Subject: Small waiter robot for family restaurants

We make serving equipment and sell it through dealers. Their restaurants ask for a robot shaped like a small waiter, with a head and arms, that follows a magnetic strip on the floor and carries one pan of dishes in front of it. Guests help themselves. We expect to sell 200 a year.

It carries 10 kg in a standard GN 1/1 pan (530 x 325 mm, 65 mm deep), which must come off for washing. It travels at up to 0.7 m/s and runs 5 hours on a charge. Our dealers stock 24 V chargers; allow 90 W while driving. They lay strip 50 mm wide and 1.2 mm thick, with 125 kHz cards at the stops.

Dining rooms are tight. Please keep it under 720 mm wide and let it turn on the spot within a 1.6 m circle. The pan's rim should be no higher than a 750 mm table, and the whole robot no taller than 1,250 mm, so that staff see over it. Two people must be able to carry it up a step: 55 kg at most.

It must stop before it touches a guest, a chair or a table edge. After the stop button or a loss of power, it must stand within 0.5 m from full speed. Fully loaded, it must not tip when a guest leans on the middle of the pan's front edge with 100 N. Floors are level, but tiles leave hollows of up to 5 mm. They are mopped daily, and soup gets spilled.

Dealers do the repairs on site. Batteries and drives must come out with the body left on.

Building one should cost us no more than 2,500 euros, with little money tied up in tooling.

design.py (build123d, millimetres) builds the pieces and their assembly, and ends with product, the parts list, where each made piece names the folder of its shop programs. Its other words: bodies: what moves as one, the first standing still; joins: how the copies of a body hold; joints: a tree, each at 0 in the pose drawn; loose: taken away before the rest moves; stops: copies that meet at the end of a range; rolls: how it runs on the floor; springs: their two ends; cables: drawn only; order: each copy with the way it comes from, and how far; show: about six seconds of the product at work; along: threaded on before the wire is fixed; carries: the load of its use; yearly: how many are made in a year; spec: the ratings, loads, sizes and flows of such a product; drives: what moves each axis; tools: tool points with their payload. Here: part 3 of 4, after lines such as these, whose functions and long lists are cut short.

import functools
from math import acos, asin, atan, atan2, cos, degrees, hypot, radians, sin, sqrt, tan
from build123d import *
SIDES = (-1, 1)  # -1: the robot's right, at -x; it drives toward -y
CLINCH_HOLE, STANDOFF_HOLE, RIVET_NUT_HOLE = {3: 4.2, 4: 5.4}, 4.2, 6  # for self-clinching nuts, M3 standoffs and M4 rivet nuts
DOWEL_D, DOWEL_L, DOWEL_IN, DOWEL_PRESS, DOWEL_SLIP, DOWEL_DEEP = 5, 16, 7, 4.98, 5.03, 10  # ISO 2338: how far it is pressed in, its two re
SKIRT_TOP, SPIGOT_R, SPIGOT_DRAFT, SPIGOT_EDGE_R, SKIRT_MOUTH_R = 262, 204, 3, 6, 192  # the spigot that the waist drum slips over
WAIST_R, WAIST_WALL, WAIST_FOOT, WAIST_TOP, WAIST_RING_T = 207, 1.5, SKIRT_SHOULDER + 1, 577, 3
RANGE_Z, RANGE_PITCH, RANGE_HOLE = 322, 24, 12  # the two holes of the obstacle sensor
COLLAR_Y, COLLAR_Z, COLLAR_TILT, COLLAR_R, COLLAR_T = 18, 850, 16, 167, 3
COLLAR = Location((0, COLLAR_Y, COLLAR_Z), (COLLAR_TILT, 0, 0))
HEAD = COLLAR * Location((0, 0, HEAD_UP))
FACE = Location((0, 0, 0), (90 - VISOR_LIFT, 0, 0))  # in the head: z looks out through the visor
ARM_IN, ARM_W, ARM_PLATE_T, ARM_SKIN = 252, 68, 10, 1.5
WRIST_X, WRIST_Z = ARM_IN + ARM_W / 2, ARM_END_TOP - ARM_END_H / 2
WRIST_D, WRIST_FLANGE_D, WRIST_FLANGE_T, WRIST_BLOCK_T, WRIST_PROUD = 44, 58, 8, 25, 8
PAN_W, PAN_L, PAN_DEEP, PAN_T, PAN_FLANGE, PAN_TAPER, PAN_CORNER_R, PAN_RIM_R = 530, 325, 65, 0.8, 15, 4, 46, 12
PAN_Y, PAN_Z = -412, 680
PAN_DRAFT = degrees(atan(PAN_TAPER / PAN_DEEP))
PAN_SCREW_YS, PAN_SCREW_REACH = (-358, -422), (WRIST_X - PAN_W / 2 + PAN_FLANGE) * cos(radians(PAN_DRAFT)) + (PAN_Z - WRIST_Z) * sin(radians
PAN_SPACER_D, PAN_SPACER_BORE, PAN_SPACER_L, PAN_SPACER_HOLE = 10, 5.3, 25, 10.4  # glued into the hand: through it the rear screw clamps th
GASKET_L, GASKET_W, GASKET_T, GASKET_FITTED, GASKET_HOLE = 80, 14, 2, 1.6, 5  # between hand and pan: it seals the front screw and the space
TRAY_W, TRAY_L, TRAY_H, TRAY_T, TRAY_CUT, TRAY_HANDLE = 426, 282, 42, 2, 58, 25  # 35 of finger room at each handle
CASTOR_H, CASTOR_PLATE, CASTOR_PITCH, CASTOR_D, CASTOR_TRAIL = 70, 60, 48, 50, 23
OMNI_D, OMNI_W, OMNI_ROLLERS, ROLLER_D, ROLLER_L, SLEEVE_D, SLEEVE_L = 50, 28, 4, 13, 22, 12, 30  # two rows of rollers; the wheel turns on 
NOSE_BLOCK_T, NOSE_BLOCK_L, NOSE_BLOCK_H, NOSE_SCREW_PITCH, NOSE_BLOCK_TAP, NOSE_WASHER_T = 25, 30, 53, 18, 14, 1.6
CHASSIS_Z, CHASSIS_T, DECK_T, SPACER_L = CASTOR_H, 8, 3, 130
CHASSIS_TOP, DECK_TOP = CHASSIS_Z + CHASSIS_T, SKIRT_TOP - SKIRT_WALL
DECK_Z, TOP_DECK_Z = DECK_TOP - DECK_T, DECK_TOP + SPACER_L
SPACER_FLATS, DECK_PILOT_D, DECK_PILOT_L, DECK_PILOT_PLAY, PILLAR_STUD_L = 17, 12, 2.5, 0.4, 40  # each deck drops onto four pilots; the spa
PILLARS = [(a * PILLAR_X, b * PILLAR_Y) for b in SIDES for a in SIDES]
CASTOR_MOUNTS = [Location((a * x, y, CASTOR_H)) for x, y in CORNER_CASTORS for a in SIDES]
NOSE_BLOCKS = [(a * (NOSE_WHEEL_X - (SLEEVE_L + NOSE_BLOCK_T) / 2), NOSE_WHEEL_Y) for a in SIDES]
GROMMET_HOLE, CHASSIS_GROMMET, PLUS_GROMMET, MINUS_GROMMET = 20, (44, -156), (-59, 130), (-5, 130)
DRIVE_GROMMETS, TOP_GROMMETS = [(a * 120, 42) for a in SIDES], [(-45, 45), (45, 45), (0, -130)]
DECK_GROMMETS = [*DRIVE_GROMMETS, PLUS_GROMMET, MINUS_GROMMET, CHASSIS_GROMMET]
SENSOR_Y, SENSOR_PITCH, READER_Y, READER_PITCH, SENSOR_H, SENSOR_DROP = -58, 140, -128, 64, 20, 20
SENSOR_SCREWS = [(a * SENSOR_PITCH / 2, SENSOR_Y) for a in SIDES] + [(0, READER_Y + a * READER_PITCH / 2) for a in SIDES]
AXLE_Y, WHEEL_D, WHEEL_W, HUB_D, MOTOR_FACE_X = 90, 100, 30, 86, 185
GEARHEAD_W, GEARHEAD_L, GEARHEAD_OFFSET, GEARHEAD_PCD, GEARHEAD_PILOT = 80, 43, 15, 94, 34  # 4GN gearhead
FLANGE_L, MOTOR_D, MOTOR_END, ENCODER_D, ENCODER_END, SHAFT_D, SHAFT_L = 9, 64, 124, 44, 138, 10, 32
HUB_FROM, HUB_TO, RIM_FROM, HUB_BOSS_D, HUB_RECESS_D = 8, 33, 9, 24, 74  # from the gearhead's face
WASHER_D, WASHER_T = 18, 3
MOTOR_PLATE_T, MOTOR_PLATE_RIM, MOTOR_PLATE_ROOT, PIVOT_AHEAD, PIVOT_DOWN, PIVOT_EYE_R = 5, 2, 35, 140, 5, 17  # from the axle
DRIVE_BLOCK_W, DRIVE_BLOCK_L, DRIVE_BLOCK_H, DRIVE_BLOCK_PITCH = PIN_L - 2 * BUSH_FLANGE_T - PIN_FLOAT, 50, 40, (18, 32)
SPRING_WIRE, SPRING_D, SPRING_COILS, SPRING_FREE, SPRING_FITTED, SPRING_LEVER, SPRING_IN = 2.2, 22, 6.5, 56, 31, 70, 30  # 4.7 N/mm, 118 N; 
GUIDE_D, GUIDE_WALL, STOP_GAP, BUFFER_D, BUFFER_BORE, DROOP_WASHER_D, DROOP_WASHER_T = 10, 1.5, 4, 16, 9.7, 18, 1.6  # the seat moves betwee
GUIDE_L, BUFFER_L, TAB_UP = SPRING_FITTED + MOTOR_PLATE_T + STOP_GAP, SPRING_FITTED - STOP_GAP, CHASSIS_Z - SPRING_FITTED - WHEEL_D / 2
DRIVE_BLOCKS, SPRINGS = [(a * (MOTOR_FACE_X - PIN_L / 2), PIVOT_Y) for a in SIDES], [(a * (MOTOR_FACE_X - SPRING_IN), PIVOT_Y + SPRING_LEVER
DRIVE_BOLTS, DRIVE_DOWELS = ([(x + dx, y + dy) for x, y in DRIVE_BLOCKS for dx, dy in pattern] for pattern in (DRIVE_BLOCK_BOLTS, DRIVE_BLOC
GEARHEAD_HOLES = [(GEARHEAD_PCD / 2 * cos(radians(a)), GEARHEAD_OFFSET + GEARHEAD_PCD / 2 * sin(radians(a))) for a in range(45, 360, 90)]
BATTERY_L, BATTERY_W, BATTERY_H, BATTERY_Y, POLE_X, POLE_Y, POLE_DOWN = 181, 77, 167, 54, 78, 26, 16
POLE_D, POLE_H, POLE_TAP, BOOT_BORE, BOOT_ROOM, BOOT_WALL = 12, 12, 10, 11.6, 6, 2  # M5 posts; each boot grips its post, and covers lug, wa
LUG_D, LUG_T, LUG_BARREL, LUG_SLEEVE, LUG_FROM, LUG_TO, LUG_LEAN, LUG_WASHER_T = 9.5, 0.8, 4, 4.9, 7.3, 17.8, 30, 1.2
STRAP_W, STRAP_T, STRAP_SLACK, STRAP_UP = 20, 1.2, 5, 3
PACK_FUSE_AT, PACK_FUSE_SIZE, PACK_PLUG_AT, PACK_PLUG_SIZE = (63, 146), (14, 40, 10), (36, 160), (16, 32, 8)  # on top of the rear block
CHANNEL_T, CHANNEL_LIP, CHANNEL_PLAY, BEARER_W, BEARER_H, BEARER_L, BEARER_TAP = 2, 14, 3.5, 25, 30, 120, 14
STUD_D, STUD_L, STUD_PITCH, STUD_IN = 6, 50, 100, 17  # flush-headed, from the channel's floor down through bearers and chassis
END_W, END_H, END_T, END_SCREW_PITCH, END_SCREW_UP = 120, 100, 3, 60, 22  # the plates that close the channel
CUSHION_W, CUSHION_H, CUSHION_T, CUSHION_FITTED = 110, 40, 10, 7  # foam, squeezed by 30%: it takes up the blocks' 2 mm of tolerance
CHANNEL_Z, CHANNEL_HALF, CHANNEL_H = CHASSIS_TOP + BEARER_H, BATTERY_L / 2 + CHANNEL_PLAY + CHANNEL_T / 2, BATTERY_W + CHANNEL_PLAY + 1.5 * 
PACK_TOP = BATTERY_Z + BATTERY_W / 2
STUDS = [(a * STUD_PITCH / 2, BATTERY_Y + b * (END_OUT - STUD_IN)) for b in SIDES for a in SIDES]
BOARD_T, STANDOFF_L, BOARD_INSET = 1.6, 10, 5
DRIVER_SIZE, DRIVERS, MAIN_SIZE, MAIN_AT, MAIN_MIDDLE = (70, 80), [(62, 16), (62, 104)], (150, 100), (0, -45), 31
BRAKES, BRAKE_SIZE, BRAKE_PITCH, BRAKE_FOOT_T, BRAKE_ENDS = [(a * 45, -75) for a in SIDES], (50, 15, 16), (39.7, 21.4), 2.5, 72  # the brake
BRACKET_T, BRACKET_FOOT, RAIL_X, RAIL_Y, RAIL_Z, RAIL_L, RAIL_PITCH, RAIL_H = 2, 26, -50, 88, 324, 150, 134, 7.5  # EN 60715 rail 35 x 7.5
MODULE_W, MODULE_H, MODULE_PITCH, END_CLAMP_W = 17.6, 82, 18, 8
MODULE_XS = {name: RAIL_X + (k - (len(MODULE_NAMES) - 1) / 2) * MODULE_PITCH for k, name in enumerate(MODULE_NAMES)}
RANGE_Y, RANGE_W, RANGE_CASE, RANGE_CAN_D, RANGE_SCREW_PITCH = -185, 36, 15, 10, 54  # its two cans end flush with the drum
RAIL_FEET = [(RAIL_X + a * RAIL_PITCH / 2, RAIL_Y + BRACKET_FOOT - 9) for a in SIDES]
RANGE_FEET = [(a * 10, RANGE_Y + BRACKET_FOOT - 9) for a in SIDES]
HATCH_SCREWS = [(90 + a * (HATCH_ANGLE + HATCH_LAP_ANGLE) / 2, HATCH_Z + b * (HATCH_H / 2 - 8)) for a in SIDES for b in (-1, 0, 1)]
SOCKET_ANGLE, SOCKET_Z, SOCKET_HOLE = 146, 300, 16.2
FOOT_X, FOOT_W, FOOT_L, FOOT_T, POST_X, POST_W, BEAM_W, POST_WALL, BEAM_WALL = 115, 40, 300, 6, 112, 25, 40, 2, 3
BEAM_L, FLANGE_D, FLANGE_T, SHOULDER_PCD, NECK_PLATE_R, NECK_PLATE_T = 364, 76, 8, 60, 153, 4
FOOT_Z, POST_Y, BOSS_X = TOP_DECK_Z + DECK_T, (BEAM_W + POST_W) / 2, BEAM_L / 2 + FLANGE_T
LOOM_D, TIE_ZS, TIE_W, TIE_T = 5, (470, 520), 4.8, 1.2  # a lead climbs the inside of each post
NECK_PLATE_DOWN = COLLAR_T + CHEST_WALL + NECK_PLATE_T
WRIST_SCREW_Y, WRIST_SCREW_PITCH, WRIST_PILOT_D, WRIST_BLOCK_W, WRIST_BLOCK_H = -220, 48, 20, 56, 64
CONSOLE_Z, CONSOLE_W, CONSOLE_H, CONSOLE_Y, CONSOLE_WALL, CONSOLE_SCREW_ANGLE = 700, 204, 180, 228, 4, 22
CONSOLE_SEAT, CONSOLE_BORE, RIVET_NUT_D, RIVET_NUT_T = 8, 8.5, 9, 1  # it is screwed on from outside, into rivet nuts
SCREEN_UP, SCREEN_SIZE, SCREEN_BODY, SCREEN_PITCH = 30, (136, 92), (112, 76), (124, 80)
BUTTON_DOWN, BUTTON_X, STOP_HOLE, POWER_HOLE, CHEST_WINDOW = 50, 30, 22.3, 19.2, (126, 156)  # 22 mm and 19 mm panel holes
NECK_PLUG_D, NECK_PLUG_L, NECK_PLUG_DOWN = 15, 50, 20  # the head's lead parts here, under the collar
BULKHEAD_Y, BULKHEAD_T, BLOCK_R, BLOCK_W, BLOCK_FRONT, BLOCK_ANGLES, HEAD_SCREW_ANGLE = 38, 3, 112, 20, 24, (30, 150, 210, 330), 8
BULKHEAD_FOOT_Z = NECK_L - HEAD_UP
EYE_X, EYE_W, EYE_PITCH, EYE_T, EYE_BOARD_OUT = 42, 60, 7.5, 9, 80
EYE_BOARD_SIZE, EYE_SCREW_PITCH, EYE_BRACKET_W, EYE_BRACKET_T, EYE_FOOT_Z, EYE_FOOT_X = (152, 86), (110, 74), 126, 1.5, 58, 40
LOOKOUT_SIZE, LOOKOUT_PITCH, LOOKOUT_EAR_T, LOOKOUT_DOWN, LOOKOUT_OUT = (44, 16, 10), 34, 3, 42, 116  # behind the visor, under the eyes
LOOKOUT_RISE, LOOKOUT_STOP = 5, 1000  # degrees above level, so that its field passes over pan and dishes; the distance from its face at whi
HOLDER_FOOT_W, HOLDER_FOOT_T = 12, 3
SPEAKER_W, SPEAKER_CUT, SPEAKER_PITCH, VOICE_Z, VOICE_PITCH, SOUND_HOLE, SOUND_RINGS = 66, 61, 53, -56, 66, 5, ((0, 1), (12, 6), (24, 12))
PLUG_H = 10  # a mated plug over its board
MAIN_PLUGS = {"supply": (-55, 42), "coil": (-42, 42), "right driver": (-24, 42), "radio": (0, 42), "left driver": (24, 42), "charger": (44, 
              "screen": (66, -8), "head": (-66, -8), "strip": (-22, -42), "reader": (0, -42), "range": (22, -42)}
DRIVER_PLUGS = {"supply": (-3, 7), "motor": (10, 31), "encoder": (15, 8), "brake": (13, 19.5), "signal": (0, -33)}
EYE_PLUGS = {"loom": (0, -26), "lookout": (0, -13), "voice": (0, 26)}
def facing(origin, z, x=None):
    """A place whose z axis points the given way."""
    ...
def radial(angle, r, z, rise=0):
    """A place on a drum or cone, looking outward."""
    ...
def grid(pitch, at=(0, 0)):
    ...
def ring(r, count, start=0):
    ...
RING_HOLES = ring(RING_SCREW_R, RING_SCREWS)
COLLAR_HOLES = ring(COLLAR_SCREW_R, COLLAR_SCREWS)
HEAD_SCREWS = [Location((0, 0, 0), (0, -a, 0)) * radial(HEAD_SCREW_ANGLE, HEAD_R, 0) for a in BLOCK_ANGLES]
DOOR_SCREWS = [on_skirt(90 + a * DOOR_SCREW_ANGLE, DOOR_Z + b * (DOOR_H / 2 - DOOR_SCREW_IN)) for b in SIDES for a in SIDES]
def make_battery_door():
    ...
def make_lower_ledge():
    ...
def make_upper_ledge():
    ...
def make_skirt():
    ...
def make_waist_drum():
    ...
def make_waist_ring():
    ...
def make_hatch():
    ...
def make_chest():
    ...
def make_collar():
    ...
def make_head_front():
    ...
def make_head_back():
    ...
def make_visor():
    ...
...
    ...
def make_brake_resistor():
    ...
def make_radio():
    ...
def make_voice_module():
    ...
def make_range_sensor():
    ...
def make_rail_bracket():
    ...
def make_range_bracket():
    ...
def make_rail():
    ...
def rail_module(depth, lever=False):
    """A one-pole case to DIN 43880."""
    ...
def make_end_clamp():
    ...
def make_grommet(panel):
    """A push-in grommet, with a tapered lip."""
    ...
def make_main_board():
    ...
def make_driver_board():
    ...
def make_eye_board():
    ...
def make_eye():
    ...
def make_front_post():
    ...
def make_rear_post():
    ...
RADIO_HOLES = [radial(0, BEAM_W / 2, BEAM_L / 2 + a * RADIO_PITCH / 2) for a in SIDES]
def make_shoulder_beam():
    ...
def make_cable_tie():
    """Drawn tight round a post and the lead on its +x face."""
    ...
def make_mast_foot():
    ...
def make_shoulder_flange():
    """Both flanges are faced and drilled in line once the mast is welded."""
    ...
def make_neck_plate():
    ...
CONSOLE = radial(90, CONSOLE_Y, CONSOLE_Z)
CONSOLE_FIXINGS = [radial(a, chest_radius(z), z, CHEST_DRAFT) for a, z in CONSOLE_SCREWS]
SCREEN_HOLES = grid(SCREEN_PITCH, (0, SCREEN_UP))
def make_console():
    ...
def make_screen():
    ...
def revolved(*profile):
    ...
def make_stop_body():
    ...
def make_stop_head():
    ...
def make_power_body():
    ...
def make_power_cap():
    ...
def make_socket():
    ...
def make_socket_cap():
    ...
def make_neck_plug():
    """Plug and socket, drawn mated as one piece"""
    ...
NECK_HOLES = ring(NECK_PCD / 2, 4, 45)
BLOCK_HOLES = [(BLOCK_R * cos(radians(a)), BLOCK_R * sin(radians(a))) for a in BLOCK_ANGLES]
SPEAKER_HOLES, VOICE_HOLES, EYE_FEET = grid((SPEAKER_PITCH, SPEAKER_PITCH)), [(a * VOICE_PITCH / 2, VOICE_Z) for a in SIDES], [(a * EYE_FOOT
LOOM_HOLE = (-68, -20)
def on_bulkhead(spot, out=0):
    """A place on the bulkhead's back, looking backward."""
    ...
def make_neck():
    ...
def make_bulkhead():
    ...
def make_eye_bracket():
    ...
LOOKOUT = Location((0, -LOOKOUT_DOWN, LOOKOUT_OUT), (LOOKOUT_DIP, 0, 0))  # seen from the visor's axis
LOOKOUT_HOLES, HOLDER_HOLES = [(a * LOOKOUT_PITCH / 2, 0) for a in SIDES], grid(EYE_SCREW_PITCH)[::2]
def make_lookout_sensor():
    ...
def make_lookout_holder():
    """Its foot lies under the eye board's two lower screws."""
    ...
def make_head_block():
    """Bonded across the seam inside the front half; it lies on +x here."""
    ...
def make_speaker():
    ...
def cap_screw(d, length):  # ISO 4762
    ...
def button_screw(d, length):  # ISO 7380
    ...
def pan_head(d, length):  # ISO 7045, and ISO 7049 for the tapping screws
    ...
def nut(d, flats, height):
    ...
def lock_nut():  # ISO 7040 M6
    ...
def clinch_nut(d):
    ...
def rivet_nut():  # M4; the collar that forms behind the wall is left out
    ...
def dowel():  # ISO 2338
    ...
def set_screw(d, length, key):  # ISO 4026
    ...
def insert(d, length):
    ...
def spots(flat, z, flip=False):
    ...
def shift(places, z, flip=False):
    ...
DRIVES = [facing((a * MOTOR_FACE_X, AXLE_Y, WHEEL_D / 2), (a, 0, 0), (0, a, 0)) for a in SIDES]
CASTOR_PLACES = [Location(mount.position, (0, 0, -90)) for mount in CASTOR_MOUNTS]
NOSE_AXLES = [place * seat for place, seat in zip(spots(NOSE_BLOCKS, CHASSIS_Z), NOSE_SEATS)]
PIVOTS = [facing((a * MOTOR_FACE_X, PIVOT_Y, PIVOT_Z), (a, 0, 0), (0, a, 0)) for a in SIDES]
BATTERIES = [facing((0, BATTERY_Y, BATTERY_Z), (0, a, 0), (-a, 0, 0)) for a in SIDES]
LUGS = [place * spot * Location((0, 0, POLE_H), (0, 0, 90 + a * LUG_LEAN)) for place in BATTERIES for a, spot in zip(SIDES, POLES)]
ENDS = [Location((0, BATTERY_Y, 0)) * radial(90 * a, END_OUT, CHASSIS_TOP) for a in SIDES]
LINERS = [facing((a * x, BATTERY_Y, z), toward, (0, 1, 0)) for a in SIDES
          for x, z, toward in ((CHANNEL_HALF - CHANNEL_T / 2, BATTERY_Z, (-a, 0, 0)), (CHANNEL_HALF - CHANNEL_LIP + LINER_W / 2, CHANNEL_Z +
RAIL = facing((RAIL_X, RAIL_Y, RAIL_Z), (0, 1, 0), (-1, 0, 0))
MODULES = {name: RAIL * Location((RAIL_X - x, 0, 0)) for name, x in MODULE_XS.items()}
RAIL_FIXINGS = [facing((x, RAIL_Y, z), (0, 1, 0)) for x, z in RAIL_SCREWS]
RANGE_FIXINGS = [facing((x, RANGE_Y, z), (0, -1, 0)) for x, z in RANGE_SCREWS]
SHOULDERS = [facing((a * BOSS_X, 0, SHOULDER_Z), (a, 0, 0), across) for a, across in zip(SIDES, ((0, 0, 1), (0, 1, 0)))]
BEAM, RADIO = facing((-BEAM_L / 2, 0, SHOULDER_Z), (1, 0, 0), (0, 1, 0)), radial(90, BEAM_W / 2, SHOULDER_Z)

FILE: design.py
WRISTS = [facing((a * WRIST_X, WRIST_FACE, WRIST_Z), (0, -1, 0), (a, 0, 0)) for a in SIDES]
# Seven dowels an arm, each on the face that it is pressed into: two in the flange, two and two in the arm's plate, one in the wrist block; then two in each drive block
DOWELS = [place for a, shoulder, wrist, clock in zip(SIDES, SHOULDERS, WRISTS, BLOCK_CLOCKS)
          for place in [*(shoulder * spot for spot in spots(SHOULDER_DOWELS, 0) + spots(SHOULDER_DOWELS, BOSS_L, True)), *(wrist * spot for spot in shift(WRIST_BLOCK_DOWELS, 0, True)), wrist * clock]] + spots(DRIVE_DOWELS, CHASSIS_Z)
PAN = Location((0, PAN_Y, PAN_Z))
TRAY_Z = PAN_Z - PAN_DEEP + PAN_T
SOCKET = radial(SOCKET_ANGLE, sqrt((WAIST_R - WAIST_WALL) ** 2 - 9.5**2), SOCKET_Z)
POSTS = [(a * POST_X, b * POST_Y) for b in SIDES for a in SIDES]
STOP, POWER = (CONSOLE * Location((a * BUTTON_X, -BUTTON_DOWN)) for a in (1, -1))
EYE_BOARD = HEAD * FACE * Location((0, 0, EYE_BOARD_OUT - BOARD_T))
EYE_FIXINGS = [EYE_BOARD * Location(spot) for spot in grid(EYE_SCREW_PITCH)]
MAIN_Z, DRIVER_Z = TOP_DECK_Z + STANDOFF_L, DECK_Z + STANDOFF_L
BOARD_FIXINGS = spots(DRIVER_HOLES, DRIVER_Z) + spots(MAIN_HOLES, MAIN_Z) + EYE_FIXINGS[1::2]
HOLDER_FIXINGS, LOOKOUT_PLACE = EYE_FIXINGS[::2], HEAD * FACE * LOOKOUT
HEAD_FIXINGS = [HEAD * on_bulkhead(spot) for spot in SPEAKER_HOLES + VOICE_HOLES]

if __name__ == "__main__":
    pillar, spacer, block, boot = make_pillar(), make_deck_spacer(), make_drive_block(), make_terminal_boot()
    clinch_3, clinch_4, standoff, sleeve = clinch_nut(3), clinch_nut(4), tube(STANDOFF_HOLE, 3, STANDOFF_L), tube(8, 4.3, SENSOR_DROP)
    assembly = Compound(children=[
        Location((0, 0, CHASSIS_Z)) * make_chassis(),  # Chassis-1
        *[place * make_castor_plate() for place in CASTOR_MOUNTS],  # Castor plate
        *[place * make_castor_fork() for place in CASTOR_PLACES],  # Castor fork
        *[place * make_castor_wheel() for place in CASTOR_PLACES],  # Castor wheel
        *[place * button_screw(6, 10) for place in spots(CASTOR_HOLES, CASTOR_H - 2, True)],  # Castor screw

        *[place * make_nose_block() for place in spots(NOSE_BLOCKS, CHASSIS_Z)],  # Nose block
        *[place * cap_screw(6, 20) for place in spots(NOSE_SCREWS, CHASSIS_TOP)],  # Nose screw
        *[place * make_nose_wheel() for place in shift(NOSE_AXLES, SLEEVE_L / 2)],  # Nose wheel
        *[place * tube(SLEEVE_D, 8.2, SLEEVE_L) for place in NOSE_AXLES],  # Nose sleeve
        *[place * tube(16, 8.4, NOSE_WASHER_T) for place in shift(NOSE_AXLES, SLEEVE_L)],  # Nose washer
        *[place * cap_screw(8, 50) for place in shift(NOSE_AXLES, SLEEVE_L + NOSE_WASHER_T)],  # Nose axle
        *[place * sleeve for place in spots(SENSOR_SCREWS, CHASSIS_Z - SENSOR_DROP)],  # Sensor spacer
        Location((0, SENSOR_Y, CHASSIS_Z - SENSOR_DROP - SENSOR_H)) * make_strip_sensor(),  # Strip sensor-1
        Location((0, READER_Y, CHASSIS_Z - SENSOR_DROP - SENSOR_H)) * make_card_reader(),  # Card reader-1
        *[place * cap_screw(4, 45) for place in spots(SENSOR_SCREWS, CHASSIS_Z - SENSOR_DROP - SENSOR_H, True)],  # Sensor screw
        Location((*CHASSIS_GROMMET, CHASSIS_Z)) * make_grommet(CHASSIS_T),  # Chassis grommet-1
        *[place * pillar for place in spots(PILLARS, CHASSIS_TOP)],  # Pillar
        *[place * cap_screw(8, 20) for place in spots(PILLARS, CHASSIS_Z, True)],  # Pillar screw
        *[place * set_screw(8, PILLAR_STUD_L, 4) for place in spots(PILLARS, DECK_Z + DECK_PILOT_L + PILLAR_STUD_L / 2)],  # Pillar stud
        DRIVES[0] * make_right_motor_plate(),  # Right motor plate-1
        DRIVES[1] * make_left_motor_plate(),  # Left motor plate-1
        *[place * make_gearmotor() for place in DRIVES],  # Gearmotor
        *[place * make_gearmotor_shaft() for place in DRIVES],  # Gearmotor shaft
        *[place * spot * button_screw(5, 14) for place in DRIVES for spot in spots(GEARHEAD_HOLES, MOTOR_PLATE_T)],  # Drive screw
        *[place * block for place in spots(DRIVE_BLOCKS, CHASSIS_Z)],  # Drive block
        *[place * cap_screw(6, 50) for place in spots(DRIVE_BOLTS, CHASSIS_Z - DRIVE_BLOCK_H, True)],  # Drive bolt
        *[place * seat * make_pivot_bush() for place in spots(DRIVE_BLOCKS, CHASSIS_Z) for seat in BUSH_SEATS],  # Pivot bush
        *[place * make_pivot_pin() for place in shift(PIVOTS, -PIN_SHOULDER)],  # Pivot pin
        *[place * tube(24, 8.4, 2) for place in shift(PIVOTS, MOTOR_PLATE_T)],  # Pivot washer
        *[place * cap_screw(8, 20) for place in shift(PIVOTS, MOTOR_PLATE_T + 2)],  # Pivot screw
        *[place * make_drive_spring() for place in spots(SPRINGS, CHASSIS_Z - SPRING_FITTED)],  # Drive spring
        *[place * make_spring_guide() for place in spots(SPRINGS, CHASSIS_Z - GUIDE_L)],  # Spring guide
        *[place * tube(BUFFER_D, BUFFER_BORE, BUFFER_L) for place in spots(SPRINGS, CHASSIS_Z - BUFFER_L)],  # Buffer
        *[place * tube(DROOP_WASHER_D, 6.4, DROOP_WASHER_T) for place in spots(SPRINGS, CHASSIS_Z - GUIDE_L, True)],  # Droop washer
        *[place * button_screw(6, 50) for place in spots(SPRINGS, CHASSIS_Z - GUIDE_L - DROOP_WASHER_T, True)],  # Guide screw
        *[place * KEY * make_key() for place in DRIVES],  # Key
        *[place * make_wheel_hub() for place in DRIVES],  # Wheel hub
        *[place * make_tyre() for place in DRIVES],  # Tyre
        *[place * make_wheel_washer() for place in shift(DRIVES, HUB_TO)],  # Wheel washer
        *[place * cap_screw(4, 12) for place in shift(DRIVES, HUB_TO + WASHER_T)],  # Wheel screw
        Location((0, BATTERY_Y, CHANNEL_Z), (0, 0, 90)) * make_battery_channel(),  # Battery channel-1
        *[place * make_channel_liner() for place in LINERS],  # Channel liner
        *[place * make_bearer() for place in ENDS],  # Bearer
        *[place * revolved((0, 0), (STUD_D, 0), (STUD_D, STUD_L - 0.7), (STUD_D - 1.4, STUD_L), (0, STUD_L)) for place in spots(STUDS, CHANNEL_Z + CHANNEL_T, True)],  # Channel stud
        *[place * lock_nut() for place in spots(STUDS, CHASSIS_Z, True)],  # Channel nut
        *[place * make_battery() for place in BATTERIES],  # Battery
        *[place * make_battery_lug() for place in LUGS],  # Battery lug
        *[place * make_lug_sleeve() for place in LUGS],  # Lug sleeve
        *[place * tube(9.2, 5.6, LUG_WASHER_T) for place in shift(LUGS, LUG_T)],  # Lug washer
        *[place * pan_head(5, 10) for place in shift(LUGS, LUG_T + LUG_WASHER_T)],  # Lug screw
        *[place * boot for place in shift(LUGS, -POLE_H)],  # Terminal boot
        Location((*PACK_FUSE_AT, PACK_TOP)) * make_battery_fuse(),  # Battery fuse-1
        Location((*PACK_PLUG_AT, PACK_TOP)) * make_battery_plug(),  # Battery plug-1
        Location((0, BATTERY_Y, PACK_TOP - BATTERY_W + STRAP_UP)) * make_battery_strap(),  # Battery strap-1
        *[place * make_end_plate() for place in ENDS],  # End plate
        *[place * Location((0, END_H - CUSHION_H / 2 - 4)) * make_battery_cushion() for place in ENDS],  # Battery cushion
        *[place * spot * cap_screw(5, 12) for place in ENDS for spot in shift(END_HOLES, END_T)],  # End screw
        Location((0, 0, DECK_Z)) * make_middle_deck(),  # Middle deck-1
        *[place * clinch_4 for place in spots(RING_HOLES + RAIL_FEET + RANGE_FEET, DECK_Z, True)],  # Deck nut
        *[place * make_grommet(DECK_T) for place in spots(DECK_GROMMETS, DECK_Z) + spots(TOP_GROMMETS, TOP_DECK_Z)],  # Deck grommet
        *[place * standoff for place in shift(BOARD_FIXINGS + HOLDER_FIXINGS, -STANDOFF_L)],  # Standoff
        *[place * make_driver_board() for place in spots(DRIVERS, DRIVER_Z)],  # Driver board
        Location((*MAIN_AT, MAIN_Z)) * make_main_board(),  # Main board-1
        EYE_BOARD * make_eye_board(),  # Eye board-1
        *[place * pan_head(3, 6) for place in shift(BOARD_FIXINGS, BOARD_T)],  # Board screw
        *[place * clinch_3 for place in spots(BRAKE_HOLES, DECK_Z, True)],  # Brake nut
        *[place * make_brake_resistor() for place in spots(BRAKES, DECK_TOP)],  # Brake resistor
        *[place * pan_head(3, 8) for place in spots(BRAKE_HOLES, DECK_TOP + BRAKE_FOOT_T)],  # Brake screw
        Location((0, 0, DECK_TOP)) * make_rail_bracket(),  # Rail bracket-1
        *[place * clinch_4 for place in shift(RAIL_FIXINGS, -BRACKET_T, True)],  # Rail nut
        RAIL * make_rail(),  # Rail-1
        *[place * button_screw(4, 6) for place in shift(RAIL_FIXINGS, 1)],  # Rail screw
        MODULES["Fuse holder"] * rail_module(64),  # Fuse holder-1
        MODULES["Charge diode"] * rail_module(60),  # Charge diode-1
        MODULES["Breaker"] * rail_module(72, True),  # Breaker-1
        MODULES["Motor relay"] * rail_module(66),  # Motor relay-1
        MODULES["Plus block"] * rail_module(54),  # Plus block-1
        MODULES["Minus block"] * rail_module(54),  # Minus block-1
        *[RAIL * Location((a * (len(MODULES) * MODULE_PITCH + END_CLAMP_W) / 2, 0)) * make_end_clamp() for a in SIDES],  # End clamp
        Location((0, 0, DECK_TOP)) * make_range_bracket(),  # Range bracket-1
        *[place * clinch_3 for place in shift(RANGE_FIXINGS, -BRACKET_T, True)],  # Range nut
        facing((0, RANGE_Y, RANGE_Z), (0, -1, 0), (0, 0, 1)) * make_range_sensor(),  # Range sensor-1
        *[place * pan_head(3, 6) for place in shift(RANGE_FIXINGS, 2)],  # Range screw
        *[place * button_screw(4, 8) for place in spots(RAIL_FEET + RANGE_FEET, DECK_TOP + BRACKET_T)],  # Bracket screw
        Location() * make_skirt(),  # Skirt-1
        Location() * make_lower_ledge(),  # Lower ledge-1
        Location() * make_upper_ledge(),  # Upper ledge-1
        Location() * make_battery_door(),  # Battery door-1
        *[place * pan_head(3.5, 13) for place in shift(DOOR_SCREWS, 0.05)],  # Door screw
        Location() * make_waist_drum(),  # Waist drum-1
        Location((0, 0, SKIRT_TOP)) * make_waist_ring(),  # Waist ring-1
        *[place * cap_screw(4, 12) for place in spots(RING_HOLES, SKIRT_TOP + WAIST_RING_T)],  # Waist screw
        Location() * make_hatch(),  # Hatch-1
        *[place * clinch_4 for place in shift([radial(a, WAIST_R, z) for a, z in HATCH_SCREWS], -WAIST_WALL - 0.02, True)],  # Hatch nut
        *[radial(a, WAIST_R + WAIST_WALL, z) * button_screw(4, 6) for a, z in HATCH_SCREWS],  # Hatch screw
        SOCKET * make_socket(),  # Charging socket-1
        radial(SOCKET_ANGLE, WAIST_R, SOCKET_Z) * nut(16, 18, 2),  # Socket nut-1
        SOCKET * make_socket_cap(),  # Socket cap-1
        *[place * spacer for place in spots(PILLARS, DECK_TOP)],  # Deck spacer
        Location((0, 0, TOP_DECK_Z)) * make_top_deck(),  # Top deck-1
        RADIO * make_radio(),  # Radio-1
        *[BEAM * place * pan_head(3, 8) for place in shift(RADIO_HOLES, 2)],  # Radio screw
        *[Location((a * FOOT_X, 0, FOOT_Z), (0, 0, 90 - 90 * a)) * make_mast_foot() for a in SIDES],  # Mast foot
        *[Location((a * POST_X, -POST_Y, FOOT_Z + FOOT_T)) * make_front_post() for a in SIDES],  # Front post
        *[Location((a * POST_X, POST_Y, FOOT_Z + FOOT_T)) * make_rear_post() for a in SIDES],  # Rear post
        BEAM * make_shoulder_beam(),  # Shoulder beam-1
        *[place * make_shoulder_flange() for place in shift(SHOULDERS, -FLANGE_T)],  # Shoulder flange
        COLLAR * Location((0, 0, -NECK_PLATE_DOWN)) * make_neck_plate(),  # Neck plate-1
        *[place * cap_screw(8, 25) for place in spots(PILLARS, FOOT_Z + FOOT_T)],  # Mast screw
        *[Location((x, y, z), (0, 0, 180 * (x > 0))) * make_cable_tie() for x, y in POSTS for z in TIE_ZS],  # Cable tie
        Location() * make_chest(),  # Chest-1
        CONSOLE * make_console(),  # Console-1
        *[place * rivet_nut() for place in CONSOLE_FIXINGS],  # Console nut
        *[place * button_screw(4, 20) for place in shift(CONSOLE_FIXINGS, CONSOLE_SEAT)],  # Console screw
        CONSOLE * Location((0, SCREEN_UP)) * make_screen(),  # Screen-1
        *[CONSOLE * place * pan_head(3, 8) for place in spots(SCREEN_HOLES, -CONSOLE_WALL, True)],  # Screen screw
        STOP * make_stop_body(),  # Stop body-1
        STOP * make_stop_head(),  # Stop head-1
        STOP * Location((0, 0, -CONSOLE_WALL - 6)) * nut(22, 27, 6),  # Stop nut-1
        POWER * make_power_body(),  # Power body-1
        POWER * make_power_cap(),  # Power cap-1
        POWER * Location((0, 0, -CONSOLE_WALL - 3)) * nut(19, 22, 3),  # Power nut-1
        *[place * make_shoulder_boss() for place in SHOULDERS],  # Shoulder boss
        *[Plane.YZ.offset(x).location * make_arm_plate() for x in (-ARM_IN - ARM_PLATE_T, ARM_IN)],  # Arm plate
        *[place * spot * cap_screw(6, 80) for place in SHOULDERS for spot in spots(SHOULDER_HOLES, BOSS_L + ARM_PLATE_T)],  # Shoulder screw
        *[place * dowel() for place in shift(DOWELS, -DOWEL_IN)],  # Dowel
        *[place * make_wrist_block() for place in WRISTS],  # Wrist block
        *[facing((a * ARM_IN, WRIST_SCREW_Y, WRIST_Z + b * WRIST_SCREW_PITCH / 2), (-a, 0, 0)) * button_screw(5, 20) for a in SIDES for b in SIDES],  # Block screw
        *[place * Location((0, 0, 0), (0, 0, -a * PAN_DRAFT)) * make_wrist() for place, a in zip(WRISTS, SIDES)],  # Wrist
        Location() * make_right_hand(),  # Right hand-1
        Location() * make_left_hand(),  # Left hand-1
        *[pan_screw(a, PAN_SCREW_YS[1], PAN_T + GASKET_FITTED) * insert(5, 10) for a in SIDES],  # Pan insert
        *[pan_screw(a, PAN_SCREW_YS[0], PAN_T + PAN_SPACER_L) * tube(PAN_SPACER_D, PAN_SPACER_BORE, PAN_SPACER_L) for a in SIDES],  # Pan spacer
        *[pan_screw(a, sum(PAN_SCREW_YS) / 2, PAN_T + GASKET_FITTED) * make_hand_gasket() for a in SIDES],  # Hand gasket
        *[place * cap_screw(8, 35) for place in shift(WRISTS, -WRIST_BLOCK_T, True)],  # Wrist screw
        Location((-ARM_IN, 0, 0)) * make_right_arm_cover(),  # Right arm cover-1
        Location((ARM_IN, 0, 0)) * make_left_arm_cover(),  # Left arm cover-1
        *[Plane.YZ.offset(x).location * make_arm_side() for x in (-ARM_IN - ARM_W, ARM_IN + ARM_W - ARM_SKIN)],  # Arm side
        *[on_arm(*spot, a * (ARM_IN + ARM_PLATE_T / 2), ARM_SKIN / 2) * button_screw(3, 8) for a in SIDES for spot in COVER_SCREWS],  # Cover screw
        COLLAR * make_collar(),  # Collar-1
        *[COLLAR * place * button_screw(4, 12) for place in spots(COLLAR_HOLES, 0)],  # Collar screw
        COLLAR * make_neck(),  # Neck-1
        COLLAR * Location((0, 0, -NECK_PLUG_DOWN)) * make_neck_plug(),  # Neck plug-1
        *[COLLAR * place * cap_screw(4, 25) for place in spots(NECK_HOLES, -COLLAR_T, True)],  # Neck screw
        HEAD * make_bulkhead(),  # Bulkhead-1
        *[HEAD * place * clinch_4 for place in spots(NECK_HOLES, BULKHEAD_FOOT_Z + BULKHEAD_T)],  # Neck nut
        *[place * clinch_3 for place in shift(HEAD_FIXINGS, -BULKHEAD_T, True)],  # Bulkhead nut
        *[HEAD * place * make_grommet(BULKHEAD_T) for place in (on_bulkhead(LOOM_HOLE, -BULKHEAD_T), Location((0, 0, BULKHEAD_FOOT_Z)))],  # Head grommet
        HEAD * on_bulkhead((0, 0)) * make_speaker(),  # Speaker-1
        HEAD * on_bulkhead((0, VOICE_Z)) * make_voice_module(),  # Voice module-1
        *[place * pan_head(3, 8) for place in shift(HEAD_FIXINGS, 2) + [HEAD * on_bulkhead(spot) for spot in EYE_FEET]],  # Bulkhead screw
        HEAD * make_eye_bracket(),  # Eye bracket-1
        *[place * clinch_3 for place in shift([HEAD * on_bulkhead(spot) for spot in EYE_FEET], -BULKHEAD_T - EYE_BRACKET_T, True)],  # Eye nut
        *[EYE_BOARD * Location((a * EYE_X, 0, BOARD_T)) * make_eye() for a in SIDES],  # Eye LED matrix
        HEAD * FACE * make_lookout_holder(),  # Lookout holder-1
        *[place * pan_head(3, 10) for place in shift(HOLDER_FIXINGS, BOARD_T + HOLDER_FOOT_T)],  # Holder screw
        LOOKOUT_PLACE * make_lookout_sensor(),  # Lookout sensor-1
        *[LOOKOUT_PLACE * place * pan_head(3.5, 13) for place in spots(LOOKOUT_HOLES, LOOKOUT_EAR_T)],  # Lookout screw
        HEAD * make_head_front(),  # Head front-1
        HEAD * FACE * make_visor(),  # Visor-1
        *[HEAD * Location((0, 0, 0), (0, -a, 0)) * make_head_block() for a in BLOCK_ANGLES],  # Head block
        *[HEAD * place * pan_head(3.5, 13) for place in [on_bulkhead(spot) for spot in BLOCK_HOLES] + HEAD_SCREWS],  # Head screw
        HEAD * make_head_back(),  # Head back-1
        PAN * make_pan(),  # Pan-1
        *[pan_screw(a, PAN_SCREW_YS[0]) * button_screw(5, 35) for a in SIDES],  # Rear pan screw
        *[pan_screw(a, PAN_SCREW_YS[1]) * button_screw(5, 12) for a in SIDES],  # Front pan screw
        PAN * facing((0, -PAN_L / 2, 0), (1, 0, 0), (0, 1, 0)) * make_front_trim(),  # Front trim-1
        *[PAN * facing((a * PAN_W / 2, GUARD_IN + SIDE_TRIM_L / 2 - PAN_L / 2, 0), (0, a, 0), (-a, 0, 0)) * make_side_trim() for a in SIDES],  # Side trim
        *[PAN * Location((a * PAN_W / 2, -PAN_L / 2, 0), (0, 0, 45 + 45 * a)) * make_corner_guard() for a in SIDES],  # Corner guard
        Location((0, PAN_Y, TRAY_Z)) * make_serving_tray(),  # Serving tray-1
        *[place * make_lidded_bowl() for place in spots([(-104, -342), (-92, -478)], TRAY_Z + TRAY_T)],  # Lidded bowl
        Location((56, -340, TRAY_Z + TRAY_T)) * make_soup_pot(),  # Soup pot-1
        Location((58, -472, TRAY_Z + TRAY_T)) * make_rice_bowl(),  # Rice bowl-1
    ])


# Product

SILVER, BLUE, ZINC = "#b4b8c0 paint", "#1668b4 paint", "zinc steel"
ALUMINIUM_SHEET, ALUMINIUM_BAR, STEEL = "aluminium 5052-H32", "aluminium 6061-T6", "mild steel S235"

MADE = {
    "Skirt": ("ABS", BLUE), "Battery door": ("ABS", BLUE), "Lower ledge": ("ABS", "grey plastic"), "Upper ledge": ("ABS", "grey plastic"),
    "Waist drum": (ALUMINIUM_SHEET, SILVER), "Waist ring": (ALUMINIUM_SHEET, SILVER), "Hatch": (ALUMINIUM_SHEET, SILVER),
    "Chest": ("ABS", SILVER), "Console": ("PETG", "black plastic"), "Collar": (ALUMINIUM_SHEET, SILVER), "Neck": ("acetal (POM)", "black plastic"),
    "Head front": ("ABS", SILVER), "Head back": ("ABS", SILVER), "Visor": ("acrylic", "#e00a0a clear"), "Head block": ("ABS", "grey plastic"),
    "Bulkhead": (ALUMINIUM_SHEET, "black paint"), "Eye bracket": (ALUMINIUM_SHEET, "black paint"), "Lookout holder": ("PETG", "black plastic"),
    "Shoulder boss": (ALUMINIUM_BAR, SILVER), "Arm plate": (ALUMINIUM_BAR, SILVER), "Arm side": (ALUMINIUM_SHEET, SILVER),
    "Left arm cover": (ALUMINIUM_SHEET, SILVER), "Right arm cover": (ALUMINIUM_SHEET, SILVER), "Wrist block": (ALUMINIUM_BAR, SILVER), "Wrist": (ALUMINIUM_BAR, SILVER),
    "Left hand": ("ABS", SILVER), "Right hand": ("ABS", SILVER), "Hand gasket": ("rubber NBR", "grey rubber"),
    "Front trim": ("rubber EPDM", "black rubber"), "Side trim": ("rubber EPDM", "black rubber"), "Corner guard": ("PETG", "black plastic"),
    "Chassis": (ALUMINIUM_BAR, "aluminium"), "Middle deck": (ALUMINIUM_SHEET, "aluminium"), "Top deck": (ALUMINIUM_SHEET, "aluminium"),
    "Pillar": ("free-cutting steel 11SMnPb30", ZINC), "Deck spacer": (ALUMINIUM_BAR, "aluminium"), "Pivot pin": ("free-cutting steel 11SMnPb30", ZINC),
    "Drive spring": ("spring steel", ZINC), "Spring guide": ("stainless steel 304", "stainless steel"),
    "Left motor plate": (STEEL, ZINC), "Right motor plate": (STEEL, ZINC), "Drive block": (ALUMINIUM_BAR, "aluminium"), "Wheel washer": (STEEL, ZINC),
    "Battery channel": (ALUMINIUM_SHEET, "aluminium"), "Bearer": (ALUMINIUM_BAR, "aluminium"), "End plate": (ALUMINIUM_SHEET, "aluminium"),
    "Battery cushion": ("foam", "black rubber"), "Channel liner": ("foam", "black rubber"),
    "Rail bracket": (ALUMINIUM_SHEET, "aluminium"), "Range bracket": (ALUMINIUM_SHEET, "aluminium"),
    "Mast foot": (STEEL, "dark grey paint"), "Front post": (STEEL, "dark grey paint"), "Rear post": (STEEL, "dark grey paint"),
    "Shoulder beam": (STEEL, "dark grey paint"), "Shoulder flange": (STEEL, "dark grey paint"), "Neck plate": (STEEL, "dark grey paint"),
    "Nose block": (ALUMINIUM_BAR, "aluminium"), "Main board": ("FR4", "green"), "Driver board": ("FR4", "green"), "Eye board": ("FR4", "black"),
}
# The wheel, drive, pivot, guide, nose and castor screws and the pillars' studs go in with medium threadlocker, which the joins leave out
STANDARD = {
    "Castor screw": "ISO7380 M6x10", "Sensor screw": "ISO4762 M4x45", "Pillar screw": "ISO4762 M8x20", "Drive screw": "ISO7380 M5x14", "Wheel screw": "ISO4762 M4x12",
    "Nose screw": "ISO4762 M6x20", "Nose axle": "ISO4762 M8x50", "Nose washer": "ISO7089 M8",
    "Pivot screw": "ISO4762 M8x20", "Guide screw": "ISO7380 M6x50", "Drive bolt": "ISO4762 M6x50", "Pillar stud": f"ISO4026 M8x{PILLAR_STUD_L}", "Dowel": f"ISO2338 {DOWEL_D}x{DOWEL_L}",
    "Channel stud": f"STUD M6x{STUD_L}", "Channel nut": "ISO7040 M6", "End screw": "ISO4762 M5x12", "Lug screw": "ISO7045 M5x10",
    "Deck nut": "CLINCH M4", "Standoff": f"STANDOFF M3x{STANDOFF_L}", "Brake nut": "CLINCH M3", "Brake screw": "ISO7045 M3x8", "Holder screw": "ISO7045 M3x10", "Lookout screw": "TAPPING 3.5x13",
    "Board screw": "ISO7045 M3x6", "Rail nut": "CLINCH M4", "Rail screw": "ISO7380 M4x6", "Range nut": "CLINCH M3", "Range screw": "ISO7045 M3x6", "Door screw": "TAPPING 3.5x13",
    "Bracket screw": "ISO7380 M4x8", "Waist screw": "ISO4762 M4x12", "Hatch nut": "CLINCH M4", "Hatch screw": "ISO7380 M4x6", "Radio screw": "ISO7045 M3x8",
    "Mast screw": "ISO4762 M8x25", "Console screw": "ISO7380 M4x20", "Screen screw": "ISO7045 M3x8", "Shoulder screw": "ISO4762 M6x80", "Block screw": "ISO7380 M5x20",
    "Pan insert": "INSERT M5x10", "Wrist screw": "ISO4762 M8x35", "Cover screw": "ISO7380 M3x8", "Collar screw": "ISO7380 M4x12",
    "Neck screw": "ISO4762 M4x25", "Neck nut": "CLINCH M4", "Bulkhead nut": "CLINCH M3", "Bulkhead screw": "ISO7045 M3x8", "Eye nut": "CLINCH M3",
    "Head screw": "TAPPING 3.5x13", "Rear pan screw": "ISO7380 M5x35", "Front pan screw": "ISO7380 M5x12",
}
STAINLESS = {"material": "stainless steel 304", "finish": "stainless steel"}  # A2: in the wet pan, and non-magnetic beside the floor sensors


def unit(name, material, finish, grams, **more):
    return {"bought": name, "material": material, "finish": finish, "grams": grams, **more}


def threads(d, pitch, flat, start, end, male=False):
    return [{"male": male, "d": d, "pitch": pitch, "from": [x, y, start], "to": [x, y, end]} for x, y in flat]


MORE = {"Head front": {"inside": "black plastic"}, "Head back": {"inside": "black plastic"},
        **{name: STAINLESS for name in ("Rear pan screw", "Front pan screw", "Sensor screw")}, "Dowel": {"finish": "steel"}}
CASTOR = "swivel castor, top plate 60 x 60, 50 x 20 rubber, 40 kg"
OMNI_WHEEL = "double omni wheel 50 x 28, polyurethane rollers, with a steel axle sleeve for M8, 30 kg"
GEARMOTOR = "DC gear motor 24 V 25 W 1.7 A, 80 mm frame, 20:1 spur gearhead, 150 rpm, 1.47 N m, ball-bearing shaft for 200 N overhung, Hall encoder"
WHEEL = "drive wheel 100 x 30, polyurethane tread bonded to an aluminium centre, bore 10 H7 with keyway, 60 kg"
STOP_BUTTON, POWER_BUTTON = "mushroom emergency stop switch for a 22 mm hole, latching, 1 NC, 24 V 3 A", "latching push switch 19 mm, 24 V 3 A, with blue ring lamp"
SOCKET_NAME, LUG = "keyed round charging socket M16, 3 female contacts, 30 V 7 A", "crimp ring terminal M5, blue, 1.5-2.5 mm2"
BOUGHT = {
    "Castor plate": unit(CASTOR, ZINC, ZINC, 86), "Castor fork": unit(CASTOR, ZINC, ZINC, 93), "Castor wheel": unit(CASTOR, "rubber", "grey", 33),
    "Nose wheel": unit(OMNI_WHEEL, "PA6", "black plastic", 42), "Nose sleeve": unit(OMNI_WHEEL, ZINC, ZINC, 14),
    "Gearmotor": unit(GEARMOTOR, "aluminium", "dark grey paint", 1800, threads=threads(5, 0.8, GEARHEAD_HOLES, 0, -12)),
    "Gearmotor shaft": unit(GEARMOTOR, "steel", "steel", 45, threads=threads(4, 0.7, [(0, 0)], SHAFT_L, SHAFT_L - 12)),
    "Key": unit("parallel key DIN 6885 A 3 x 3 x 20", "steel", "steel", 1.4),
    "Wheel hub": unit(WHEEL, "aluminium", "aluminium", 320), "Tyre": unit(WHEEL, "TPU", "#3a3a3c plastic", 70),
    "Pivot bush": unit("flanged plain bush 16 x 18 x 12, flange 24, plastic", "filled pa6 with solid lubricant", "dark grey plastic", 1.22),
    "Pivot washer": unit("large or penny washer ISO7093 M8, 24 x 2, zinc steel", "mild steel", ZINC, 6.23),
    "Droop washer": unit("large or penny washer ISO7093 M6, 18 x 1.6, zinc steel", "mild steel", ZINC, 2.79),
    "Buffer": unit(f"polyurethane buffer sleeve {BUFFER_D} x {BUFFER_L}, push fit on a {GUIDE_D} mm rod, 90 Shore A", "TPU", "yellow plastic", 4),
    "Brake resistor": unit("wirewound resistor 10 ohm in an aluminium case, rated 50 W on a heat sink", "aluminium", "aluminium", 32),
    "Battery": unit("sealed lead-acid AGM traction battery 12 V 20 Ah at the two-hour rate, 181 x 77 x 167", "ABS", "black plastic", 7000,
                    threads=threads(5, 0.8, [(a * POLE_X, POLE_Y) for a in SIDES], BATTERY_H - POLE_DOWN + POLE_H, BATTERY_H - POLE_DOWN + POLE_H - POLE_TAP)),
    "Battery lug": unit(LUG, "copper, tinned", "tin", 0.76), "Lug sleeve": unit(LUG, "pvc", "blue plastic", 0.09),
    "Lug washer": unit("spring lock washer M5, DIN 127 B, 5.1 x 9.2 x 1.2", ZINC, ZINC, 0.364),  # drawn flat and closed
    "Terminal boot": unit("insulating boot for a 12 mm battery post and its lug", "rubber", "black rubber", 3, flexible=True),
    "Battery fuse": unit("in-line holder with blade fuse 15 A, 32 V, on a self-adhesive pad", "PA6", "black plastic", 10),
    "Battery plug": unit("keyed battery connector XT60, 2 poles, 30 A, on a self-adhesive pad", "PA6", "yellow plastic", 8),
    "Battery strap": unit("carrying strap, sewn loop of 20 mm webbing, 1050 round", "fabric", "orange", 18, flexible=True),
    "Console nut": unit("blind rivet nut M4, flat head, sheet 0.5-3, steel", ZINC, ZINC, 1.38, threads=threads(4, 0.7, [(0, 0)], -5.5, -10)),
    "Neck plug": unit("keyed in-line connector, 7 poles, 30 V 2 A", "PA6", "black plastic", 14),
    "Socket cap": unit("push-on dust cap for an M16 socket", "rubber", "black rubber", 2, flexible=True),
    "Sensor spacer": unit("round spacer M4 x 20, bore 4.3, outside 8, nylon", "PA6", "white plastic", 0.815),
    "Pan spacer": unit(f"round spacer M5 x {PAN_SPACER_L}, bore {PAN_SPACER_BORE}, outside {PAN_SPACER_D}, stainless steel", "stainless steel 304", "stainless steel", 11.2),
    "Cable tie": unit("cable tie 4.8 x 200, nylon, 220 N", "PA6", "black plastic", 1, flexible=True),
    "Strip sensor": unit("magnetic guide sensor, 8 points, analogue output, 5 V 0.3 W", "ABS", "black plastic", 160),
    "Card reader": unit("RFID card reader 125 kHz, 5 V 0.4 W", "ABS", "black plastic", 70),
    "Range sensor": unit("ultrasonic distance sensor 40 kHz, 0.03 to 4 m, 60 degree beam, 5 V 0.2 W", "ABS", "black plastic", 12),
    "Lookout sensor": unit(f"infrared time-of-flight area sensor, 8 x 8 zones, 60 x 60 degrees, to 3.5 m, switch output set to {LOOKOUT_STOP} mm, 5 V 0.4 W", "ABS", "black plastic", 8),
    "Radio": unit("radio receiver module 2.4 GHz, 5 V 0.2 W", "ABS", "grey plastic", 25),
    "Voice module": unit("speech module with microphone and 3 W amplifier, 5 V", "ABS", "grey plastic", 25),
    "Speaker": unit("loudspeaker 2.5 inch, square frame, 8 ohm 5 W", ZINC, "black", 135),
    "Eye LED matrix": unit("LED dot matrix 8 x 8, 60 mm, red, 5 V 0.6 W", "epoxy", "#ff5a5a plastic", 24),
    "Screen": unit("touch screen 5 inch, serial, 5 V 2 W", "ABS", "#1c2a6a plastic", 210, threads=threads(3, 0.5, grid(SCREEN_PITCH), 0, 6)),
    "Stop body": unit(STOP_BUTTON, "PA6", "black plastic", 31, threads=threads(22, 1.5, [(0, 0)], -14, -0.5, True)), "Stop head": unit(STOP_BUTTON, "PA6", "red plastic", 14),
    "Stop nut": unit("panel nut M22 x 1.5", "PA6", "grey plastic", 4, threads=threads(22, 1.5, [(0, 0)], 0, 6)),
    "Power body": unit(POWER_BUTTON, "stainless steel", "stainless steel", 22, threads=threads(19, 1, [(0, 0)], -16, -0.5, True)), "Power cap": unit(POWER_BUTTON, "PC", "blue plastic", 2),
    "Power nut": unit("panel nut M19 x 1", "brass", "nickel", 3, threads=threads(19, 1, [(0, 0)], 0, 3)),
    "Charging socket": unit(SOCKET_NAME, "zinc", "nickel", 12, threads=threads(16, 1, [(0, 0)], 0, 11.5, True)),
    "Socket nut": unit("panel nut M16 x 1", "brass", "nickel", 1.4, threads=threads(16, 1, [(0, 0)], 0, 2)),
    "Rail": unit("DIN rail EN 60715 35 x 7.5", ZINC, ZINC, 45), "End clamp": unit("snap-on end clamp for a 35 mm rail, 8 wide", "PA6", "grey plastic", 8),
    "Fuse holder": unit("rail fuse holder with fuse 10 x 38, 6 A", "PA6", "white plastic", 60), "Charge diode": unit("rail diode module, Schottky, 10 A 60 V", "PA6", "grey plastic", 45),
    "Breaker": unit("rail circuit breaker 10 A, 24 V DC", "PA6", "white plastic", 110),
    "Motor relay": unit("rail relay 20 A, 1 NO, coil 24 V 2 W", "PA6", "grey plastic", 120),
    "Plus block": unit("rail terminal block 4 mm2, 6 ways, red", "PA6", "red plastic", 40), "Minus block": unit("rail terminal block 4 mm2, 6 ways, blue", "PA6", "blue plastic", 40),
    **{f"{name} grommet": unit(f"rubber grommet for a 20 mm hole, 20 x 15, {t} mm panel", "rubber", "black rubber", 2.3, flexible=True) for name, t in (("Chassis", CHASSIS_T), ("Deck", DECK_T), ("Head", BULKHEAD_T))},
    "Pan": unit("Gastronorm pan EN 631 GN 1/1-65, 500 wide under its rim, drilled for four screws", "stainless steel 304", "stainless steel", 1500),
    "Serving tray": unit("serving tray 426 x 282", "PP", "#4a322e plastic", 310),
    "Lidded bowl": unit("porcelain bowl with lid, 134 mm", "porcelain", "white", 450, prop=True), "Soup pot": unit("porcelain soup pot with lid, 120 mm", "porcelain", "white", 600, prop=True),
    "Rice bowl": unit("porcelain rice bowl, 140 mm", "porcelain", "white", 300, prop=True),
}


def copies(name, last, first=1):
    return [f"{name}-{k}" for k in range(first, last + 1)]


def joined(names, to, how):
    return [[name, to, how] for name in names]


def point(place, *at):
    return list((place * Location(at)).position)


def way(place, *toward):
    return [round(b - a, 6) for a, b in zip(point(place, 0, 0, 0), point(place, *toward))]


def cable(d, colour, *corners, on="frame"):
    """A lead through its corners, each rounded to a little over three diameters. Up to the end of its first bend it moves with the body that it starts on."""
    corners = [Vector(*c) for c in corners]
    legs = [(b - a).normalized() for a, b in zip(corners, corners[1:])]
    through = [["frame", list(corners[0]), list(legs[0])]]
    for corner, u, v in zip(corners[1:], legs, legs[1:]):
        back = max(3.3 * d * tan(acos(u.dot(v)) / 2), d)
        through += [["frame", list(corner - u * back), list(u)], ["frame", list(corner + v * back), list(v)]]
    for spot in through[:3]:
        spot[0] = on
    return {"d": d, "finish": f"{colour} plastic", "through": through + [["frame", list(corners[-1]), list(legs[-1])]]}


def plug(at, z, spot, rise):
    """Down onto a board's plug, from a height over it."""
    x, y, top = at[0] + spot[0], at[1] + spot[1], z + BOARD_T + PLUG_H
    return [(x, y, top + rise), (x, y, top)]


def main(name, rise=22):
    return plug(MAIN_AT, MAIN_Z, MAIN_PLUGS[name], rise)


def driver(k, name, rise=22):
    return plug(DRIVERS[k], DRIVER_Z, DRIVER_PLUGS[name], rise)


def terminal(name, up, y, rise=14):
    """Into the top (1) or bottom (-1) of a module on the rail."""
    return [(MODULE_XS[name], RAIL_Y + y, RAIL_Z + up * (MODULE_H / 2 + gap)) for gap in (rise, 0)]


def through(at, dx, dy, *heights):
    return [(at[0] + dx, at[1] + dy, z) for z in heights]


def eye_plug(name, back):
    return [point(EYE_BOARD, *EYE_PLUGS[name], -PLUG_H - gap) for gap in (back, 0)]


def lug(k):
    """Out of a battery's lug, to just over the pack."""
    return [point(LUGS[k], out, 0, LUG_BARREL / 2) for out in (LUG_FROM + 4, LUG_TO + 13)]


def brake_lead(k, end):
    """From one end of a driver board's brake plug to that end of its resistor."""
    (x, y), rise = BRAKES[k], 52 + 6 * k
    return [*[(u + 6 * end, v, z) for u, v, z in driver(k, "brake", rise)[::-1]], *through((x, y), end * (BRAKE_ENDS / 2 - 2), 0, DRIVER_Z + BOARD_T + PLUG_H + rise, DECK_TOP + BRAKE_SIZE[2] / 2 + 1.25)]


def on_pack(at, size, end, dx=0, gap=13):
    """Into the front (-1) or rear (1) end of the fuse or the plug on the batteries."""
    return [(at[0] + dx, at[1] + end * (size[1] / 2 + out), PACK_TOP + size[2] / 2) for out in (gap, 0)]


def socket(pin, back=26):
    return [point(SOCKET, *ring(3.8, 3, 90)[pin], -10 - gap) for gap in (0, back)]


def down_post(k, *heights):
    x, y = POSTS[k]
    return [(x - (POST_W + LOOM_D + 0.2) / 2 * x / POST_X, y, z) for z in heights]


OVER_TOP, LEAD_X, ENCODER_X = MAIN_Z + BOARD_T + PLUG_H + 22, 110, MOTOR_FACE_X - (MOTOR_END + ENCODER_END) / 2
SENSOR_Z, MOTOR_Z = CHASSIS_Z - SENSOR_DROP - SENSOR_H / 2, WHEEL_D / 2 + GEARHEAD_OFFSET
WHEELS, SWINGS, PLATES = ("right wheel", "left wheel"), ("right drive", "left drive"), ("Right motor plate-1", "Left motor plate-1")
PACK_FUSE, PACK_PLUG = (PACK_FUSE_AT, PACK_FUSE_SIZE), (PACK_PLUG_AT, PACK_PLUG_SIZE)

# Rails
#   24 V, 8 A peak: two batteries in series, 2.5 mm2 on bolted lugs, every post under a boot; 15 A fuse at the plus post, battery plug, 10 A breaker.
#   Charging, 29 V, 5 A: the 7 A socket, its own 6 A fuse, and a diode that keeps the socket dead and blocks a reversed charger; it joins ahead of the breaker.
#   The charger's plug ties the socket's third contact to minus, and the main board then keeps the relays open.
#   24 V motors, 7 A peak: breaker, motor relay, plus block; 1.5 mm2 to each driver board, and back by the minus block.
#   24 V logic, 0.6 A: breaker, main board's fuse, power button. The coils of the motor relay and of both brake relays are fed from it through the stop button.
#   5 V, 1.7 A: the main board's converter; it feeds the controller, sensors, encoders, radio, screen, eyes and voice.
# Drives and inputs
#   Each gearmotor (1.7 A, limited to 3.2 A) and its encoder: its own driver board; one signal lead, which also feeds its brake relay, to the main board.
#   A stop, or any loss of power, opens the motor relay, and each brake relay puts its motor across a 10 ohm, 50 W resistor on the middle deck, by a pair of leads.
#   The loaded robot then stops within 0.35 m from 0.7 m/s, with no help from the controller. Pushed by hand it takes 50 N at 0.5 m/s, and each resistor
#   takes 40 W at 1 m/s. There is no holding brake, as it works on level floors, and no fan.
#   The range sensor sees legs and chairs under the pan. The lookout sensor, behind the visor, has neither pan nor dishes in its field. It covers the arms' width,
#   down to the rim's height, from 0.15 m ahead of the pan, and switches about 0.5 m ahead of it.
#   Strip sensor, card reader, range sensor, radio, screen, stop button and power button: one lead each to the main board. Plugs that differ in their pins don't fit each other.
#   The console's three leads unplug at the console. Eyes: the eye board, on the loom through the neck; the lookout sensor, and the voice module with its speaker, hang on that board.
CABLES = [
    cable(3, "black", *lug(0), *lug(3)[::-1]),  # battery to battery
    cable(3, "red", *lug(2), *on_pack(*PACK_FUSE, 1)),
    cable(3, "red", *on_pack(*PACK_FUSE, -1)[::-1], *on_pack(*PACK_PLUG, -1, 4, 31)),
    cable(3, "black", *lug(1), *on_pack(*PACK_PLUG, -1, -4, 100)),
    *[cable(3, colour, *on_pack(*PACK_PLUG, 1, dx)[::-1], *through(PACK_PLUG_AT, dx, 29, 215), *through(PACK_PLUG_AT, dx, -90 - 3 * dx, 215), *through(at, 0, -56 - 3 * dx, 228), *terminal(name, -1, at[1] - RAIL_Y, 55))
      for colour, dx, at, name in (("red", 4, PLUS_GROMMET, "Breaker"), ("black", -4, MINUS_GROMMET, "Minus block"))],  # with slack for the plug to come out of the door
    cable(2.6, "red", *terminal("Fuse holder", 1, 44)[::-1], *terminal("Charge diode", 1, 32)),
    cable(2.6, "red", *terminal("Charge diode", -1, 32)[::-1], *terminal("Breaker", -1, 22)),
    cable(3, "red", *terminal("Breaker", 1, 44)[::-1], *terminal("Motor relay", 1, 32)),
    cable(3, "red", *terminal("Motor relay", -1, 32)[::-1], *terminal("Plus block", -1, 44)),
    *[cable(2.6, colour, *terminal(block, 1, y + 12 * k, rise)[::-1], *[(x + dx, v, z) for x, v, z in driver(k, "supply", 70 + rise)])
      for k in (0, 1) for colour, block, y, rise, dx in (("red", "Plus block", 8, 11, -2), ("black", "Minus block", 17, 16, 2))],
    *[cable(2, colour, *terminal(block, 1, y, rise)[::-1], *through(TOP_GROMMETS[0], 2 * dx - 2, 0, 365 + rise, OVER_TOP), *[(x + dx, v, z) for x, v, z in main("supply")])
      for colour, block, y, rise, dx in (("red", "Breaker", 14, 8, -1.25), ("black", "Minus block", 40, 17, 1.25))],
    cable(3, "grey", *terminal("Motor relay", 1, 14, 11)[::-1], *through(TOP_GROMMETS[0], 0, 4.5, 376, OVER_TOP + 6), *main("coil", 28)),
    cable(2.6, "red", *socket(1), (-108, 108, 272), *terminal("Fuse holder", -1, 44, 11)),
    cable(2.6, "black", *socket(2, 32), (-116, 100, 273), *terminal("Minus block", -1, 14, 10)),
    cable(3, "grey", *socket(0, 20), (-100, 18, 340), *through(TOP_GROMMETS[1], -3, -3.5, 340, OVER_TOP - 7), *main("charger", 15)),
    *[cable(5, "black", (a * LEAD_X, AXLE_Y, MOTOR_Z + MOTOR_D / 2), (a * LEAD_X, AXLE_Y, 128), (a * 150, 0, 140), *through(DRIVE_GROMMETS[k], 0, 3, 205, 302), *driver(k, "motor", 24), on=SWINGS[k])
      for k, a in enumerate(SIDES)],  # each drive's two leads loop toward its pivot
    *[cable(4, "grey", (a * ENCODER_X, AXLE_Y - 15.6, MOTOR_Z + 15.6), (a * ENCODER_X, AXLE_Y - 28, 93), (a * ENCODER_X, -20, 93), (a * LEAD_X, -20, 93), (a * LEAD_X, -20, 150),
            *through(DRIVE_GROMMETS[k], 0, -3, 205, 316), *driver(k, "encoder", 38), on=SWINGS[k]) for k, a in enumerate(SIDES)],
    *[cable(2, "white", *brake_lead(k, end)) for k in (0, 1) for end in SIDES],
    *[cable(4, "grey", *driver(k, "signal", 70 + 24 * k)[::-1], *through(TOP_GROMMETS[1], -a * 2.5, 2.4 * a, 376, OVER_TOP + 8 - 8 * k), *main(name, 30 - 8 * k)) for k, (a, name) in enumerate(zip(SIDES, ("right driver", "left driver")))],
    cable(4, "grey", (CHASSIS_GROMMET[0] + 3, SENSOR_Y - 17.5, SENSOR_Z), *through(CHASSIS_GROMMET, 3, 1, SENSOR_Z, 300), *through(TOP_GROMMETS[2], 3, 1, 360, OVER_TOP), *main("strip")),
    cable(3, "grey", *through((12, READER_Y), 0, 0, SENSOR_Z + SENSOR_H / 2, 60.2), *through(CHASSIS_GROMMET, -2, -1, 60.2, 300), *through(TOP_GROMMETS[2], -1, -3, 360, OVER_TOP + 8), *main("reader", 30)),
    cable(3, "grey", (-9, RANGE_Y - 8, RANGE_Z), (-36, RANGE_Y - 8, RANGE_Z), (-36, RANGE_Y + 30, RANGE_Z + 20), *through(TOP_GROMMETS[2], -3, 2.5, 360, OVER_TOP - 6), *main("range", 16)),
    cable(3, "grey", point(RADIO, 0, -17, 9), point(RADIO, 0, -230, 9), *main("radio", 40)),
    cable(LOOM_D, "grey", point(CONSOLE, -40, SCREEN_UP, -24), point(CONSOLE, -40, SCREEN_UP, -90), (70, 50, 660), *down_post(1, 570, 450), *main("screen", 24)),
    cable(LOOM_D, "grey", point(POWER, 0, 0, -32), point(POWER, 0, 0, -90), *down_post(3, 570, 450), *main("power", 24)),
    cable(LOOM_D, "yellow", point(STOP, 0, 0, -47), point(STOP, 0, 0, -100), *down_post(2, 570, 450), *main("stop", 24)),
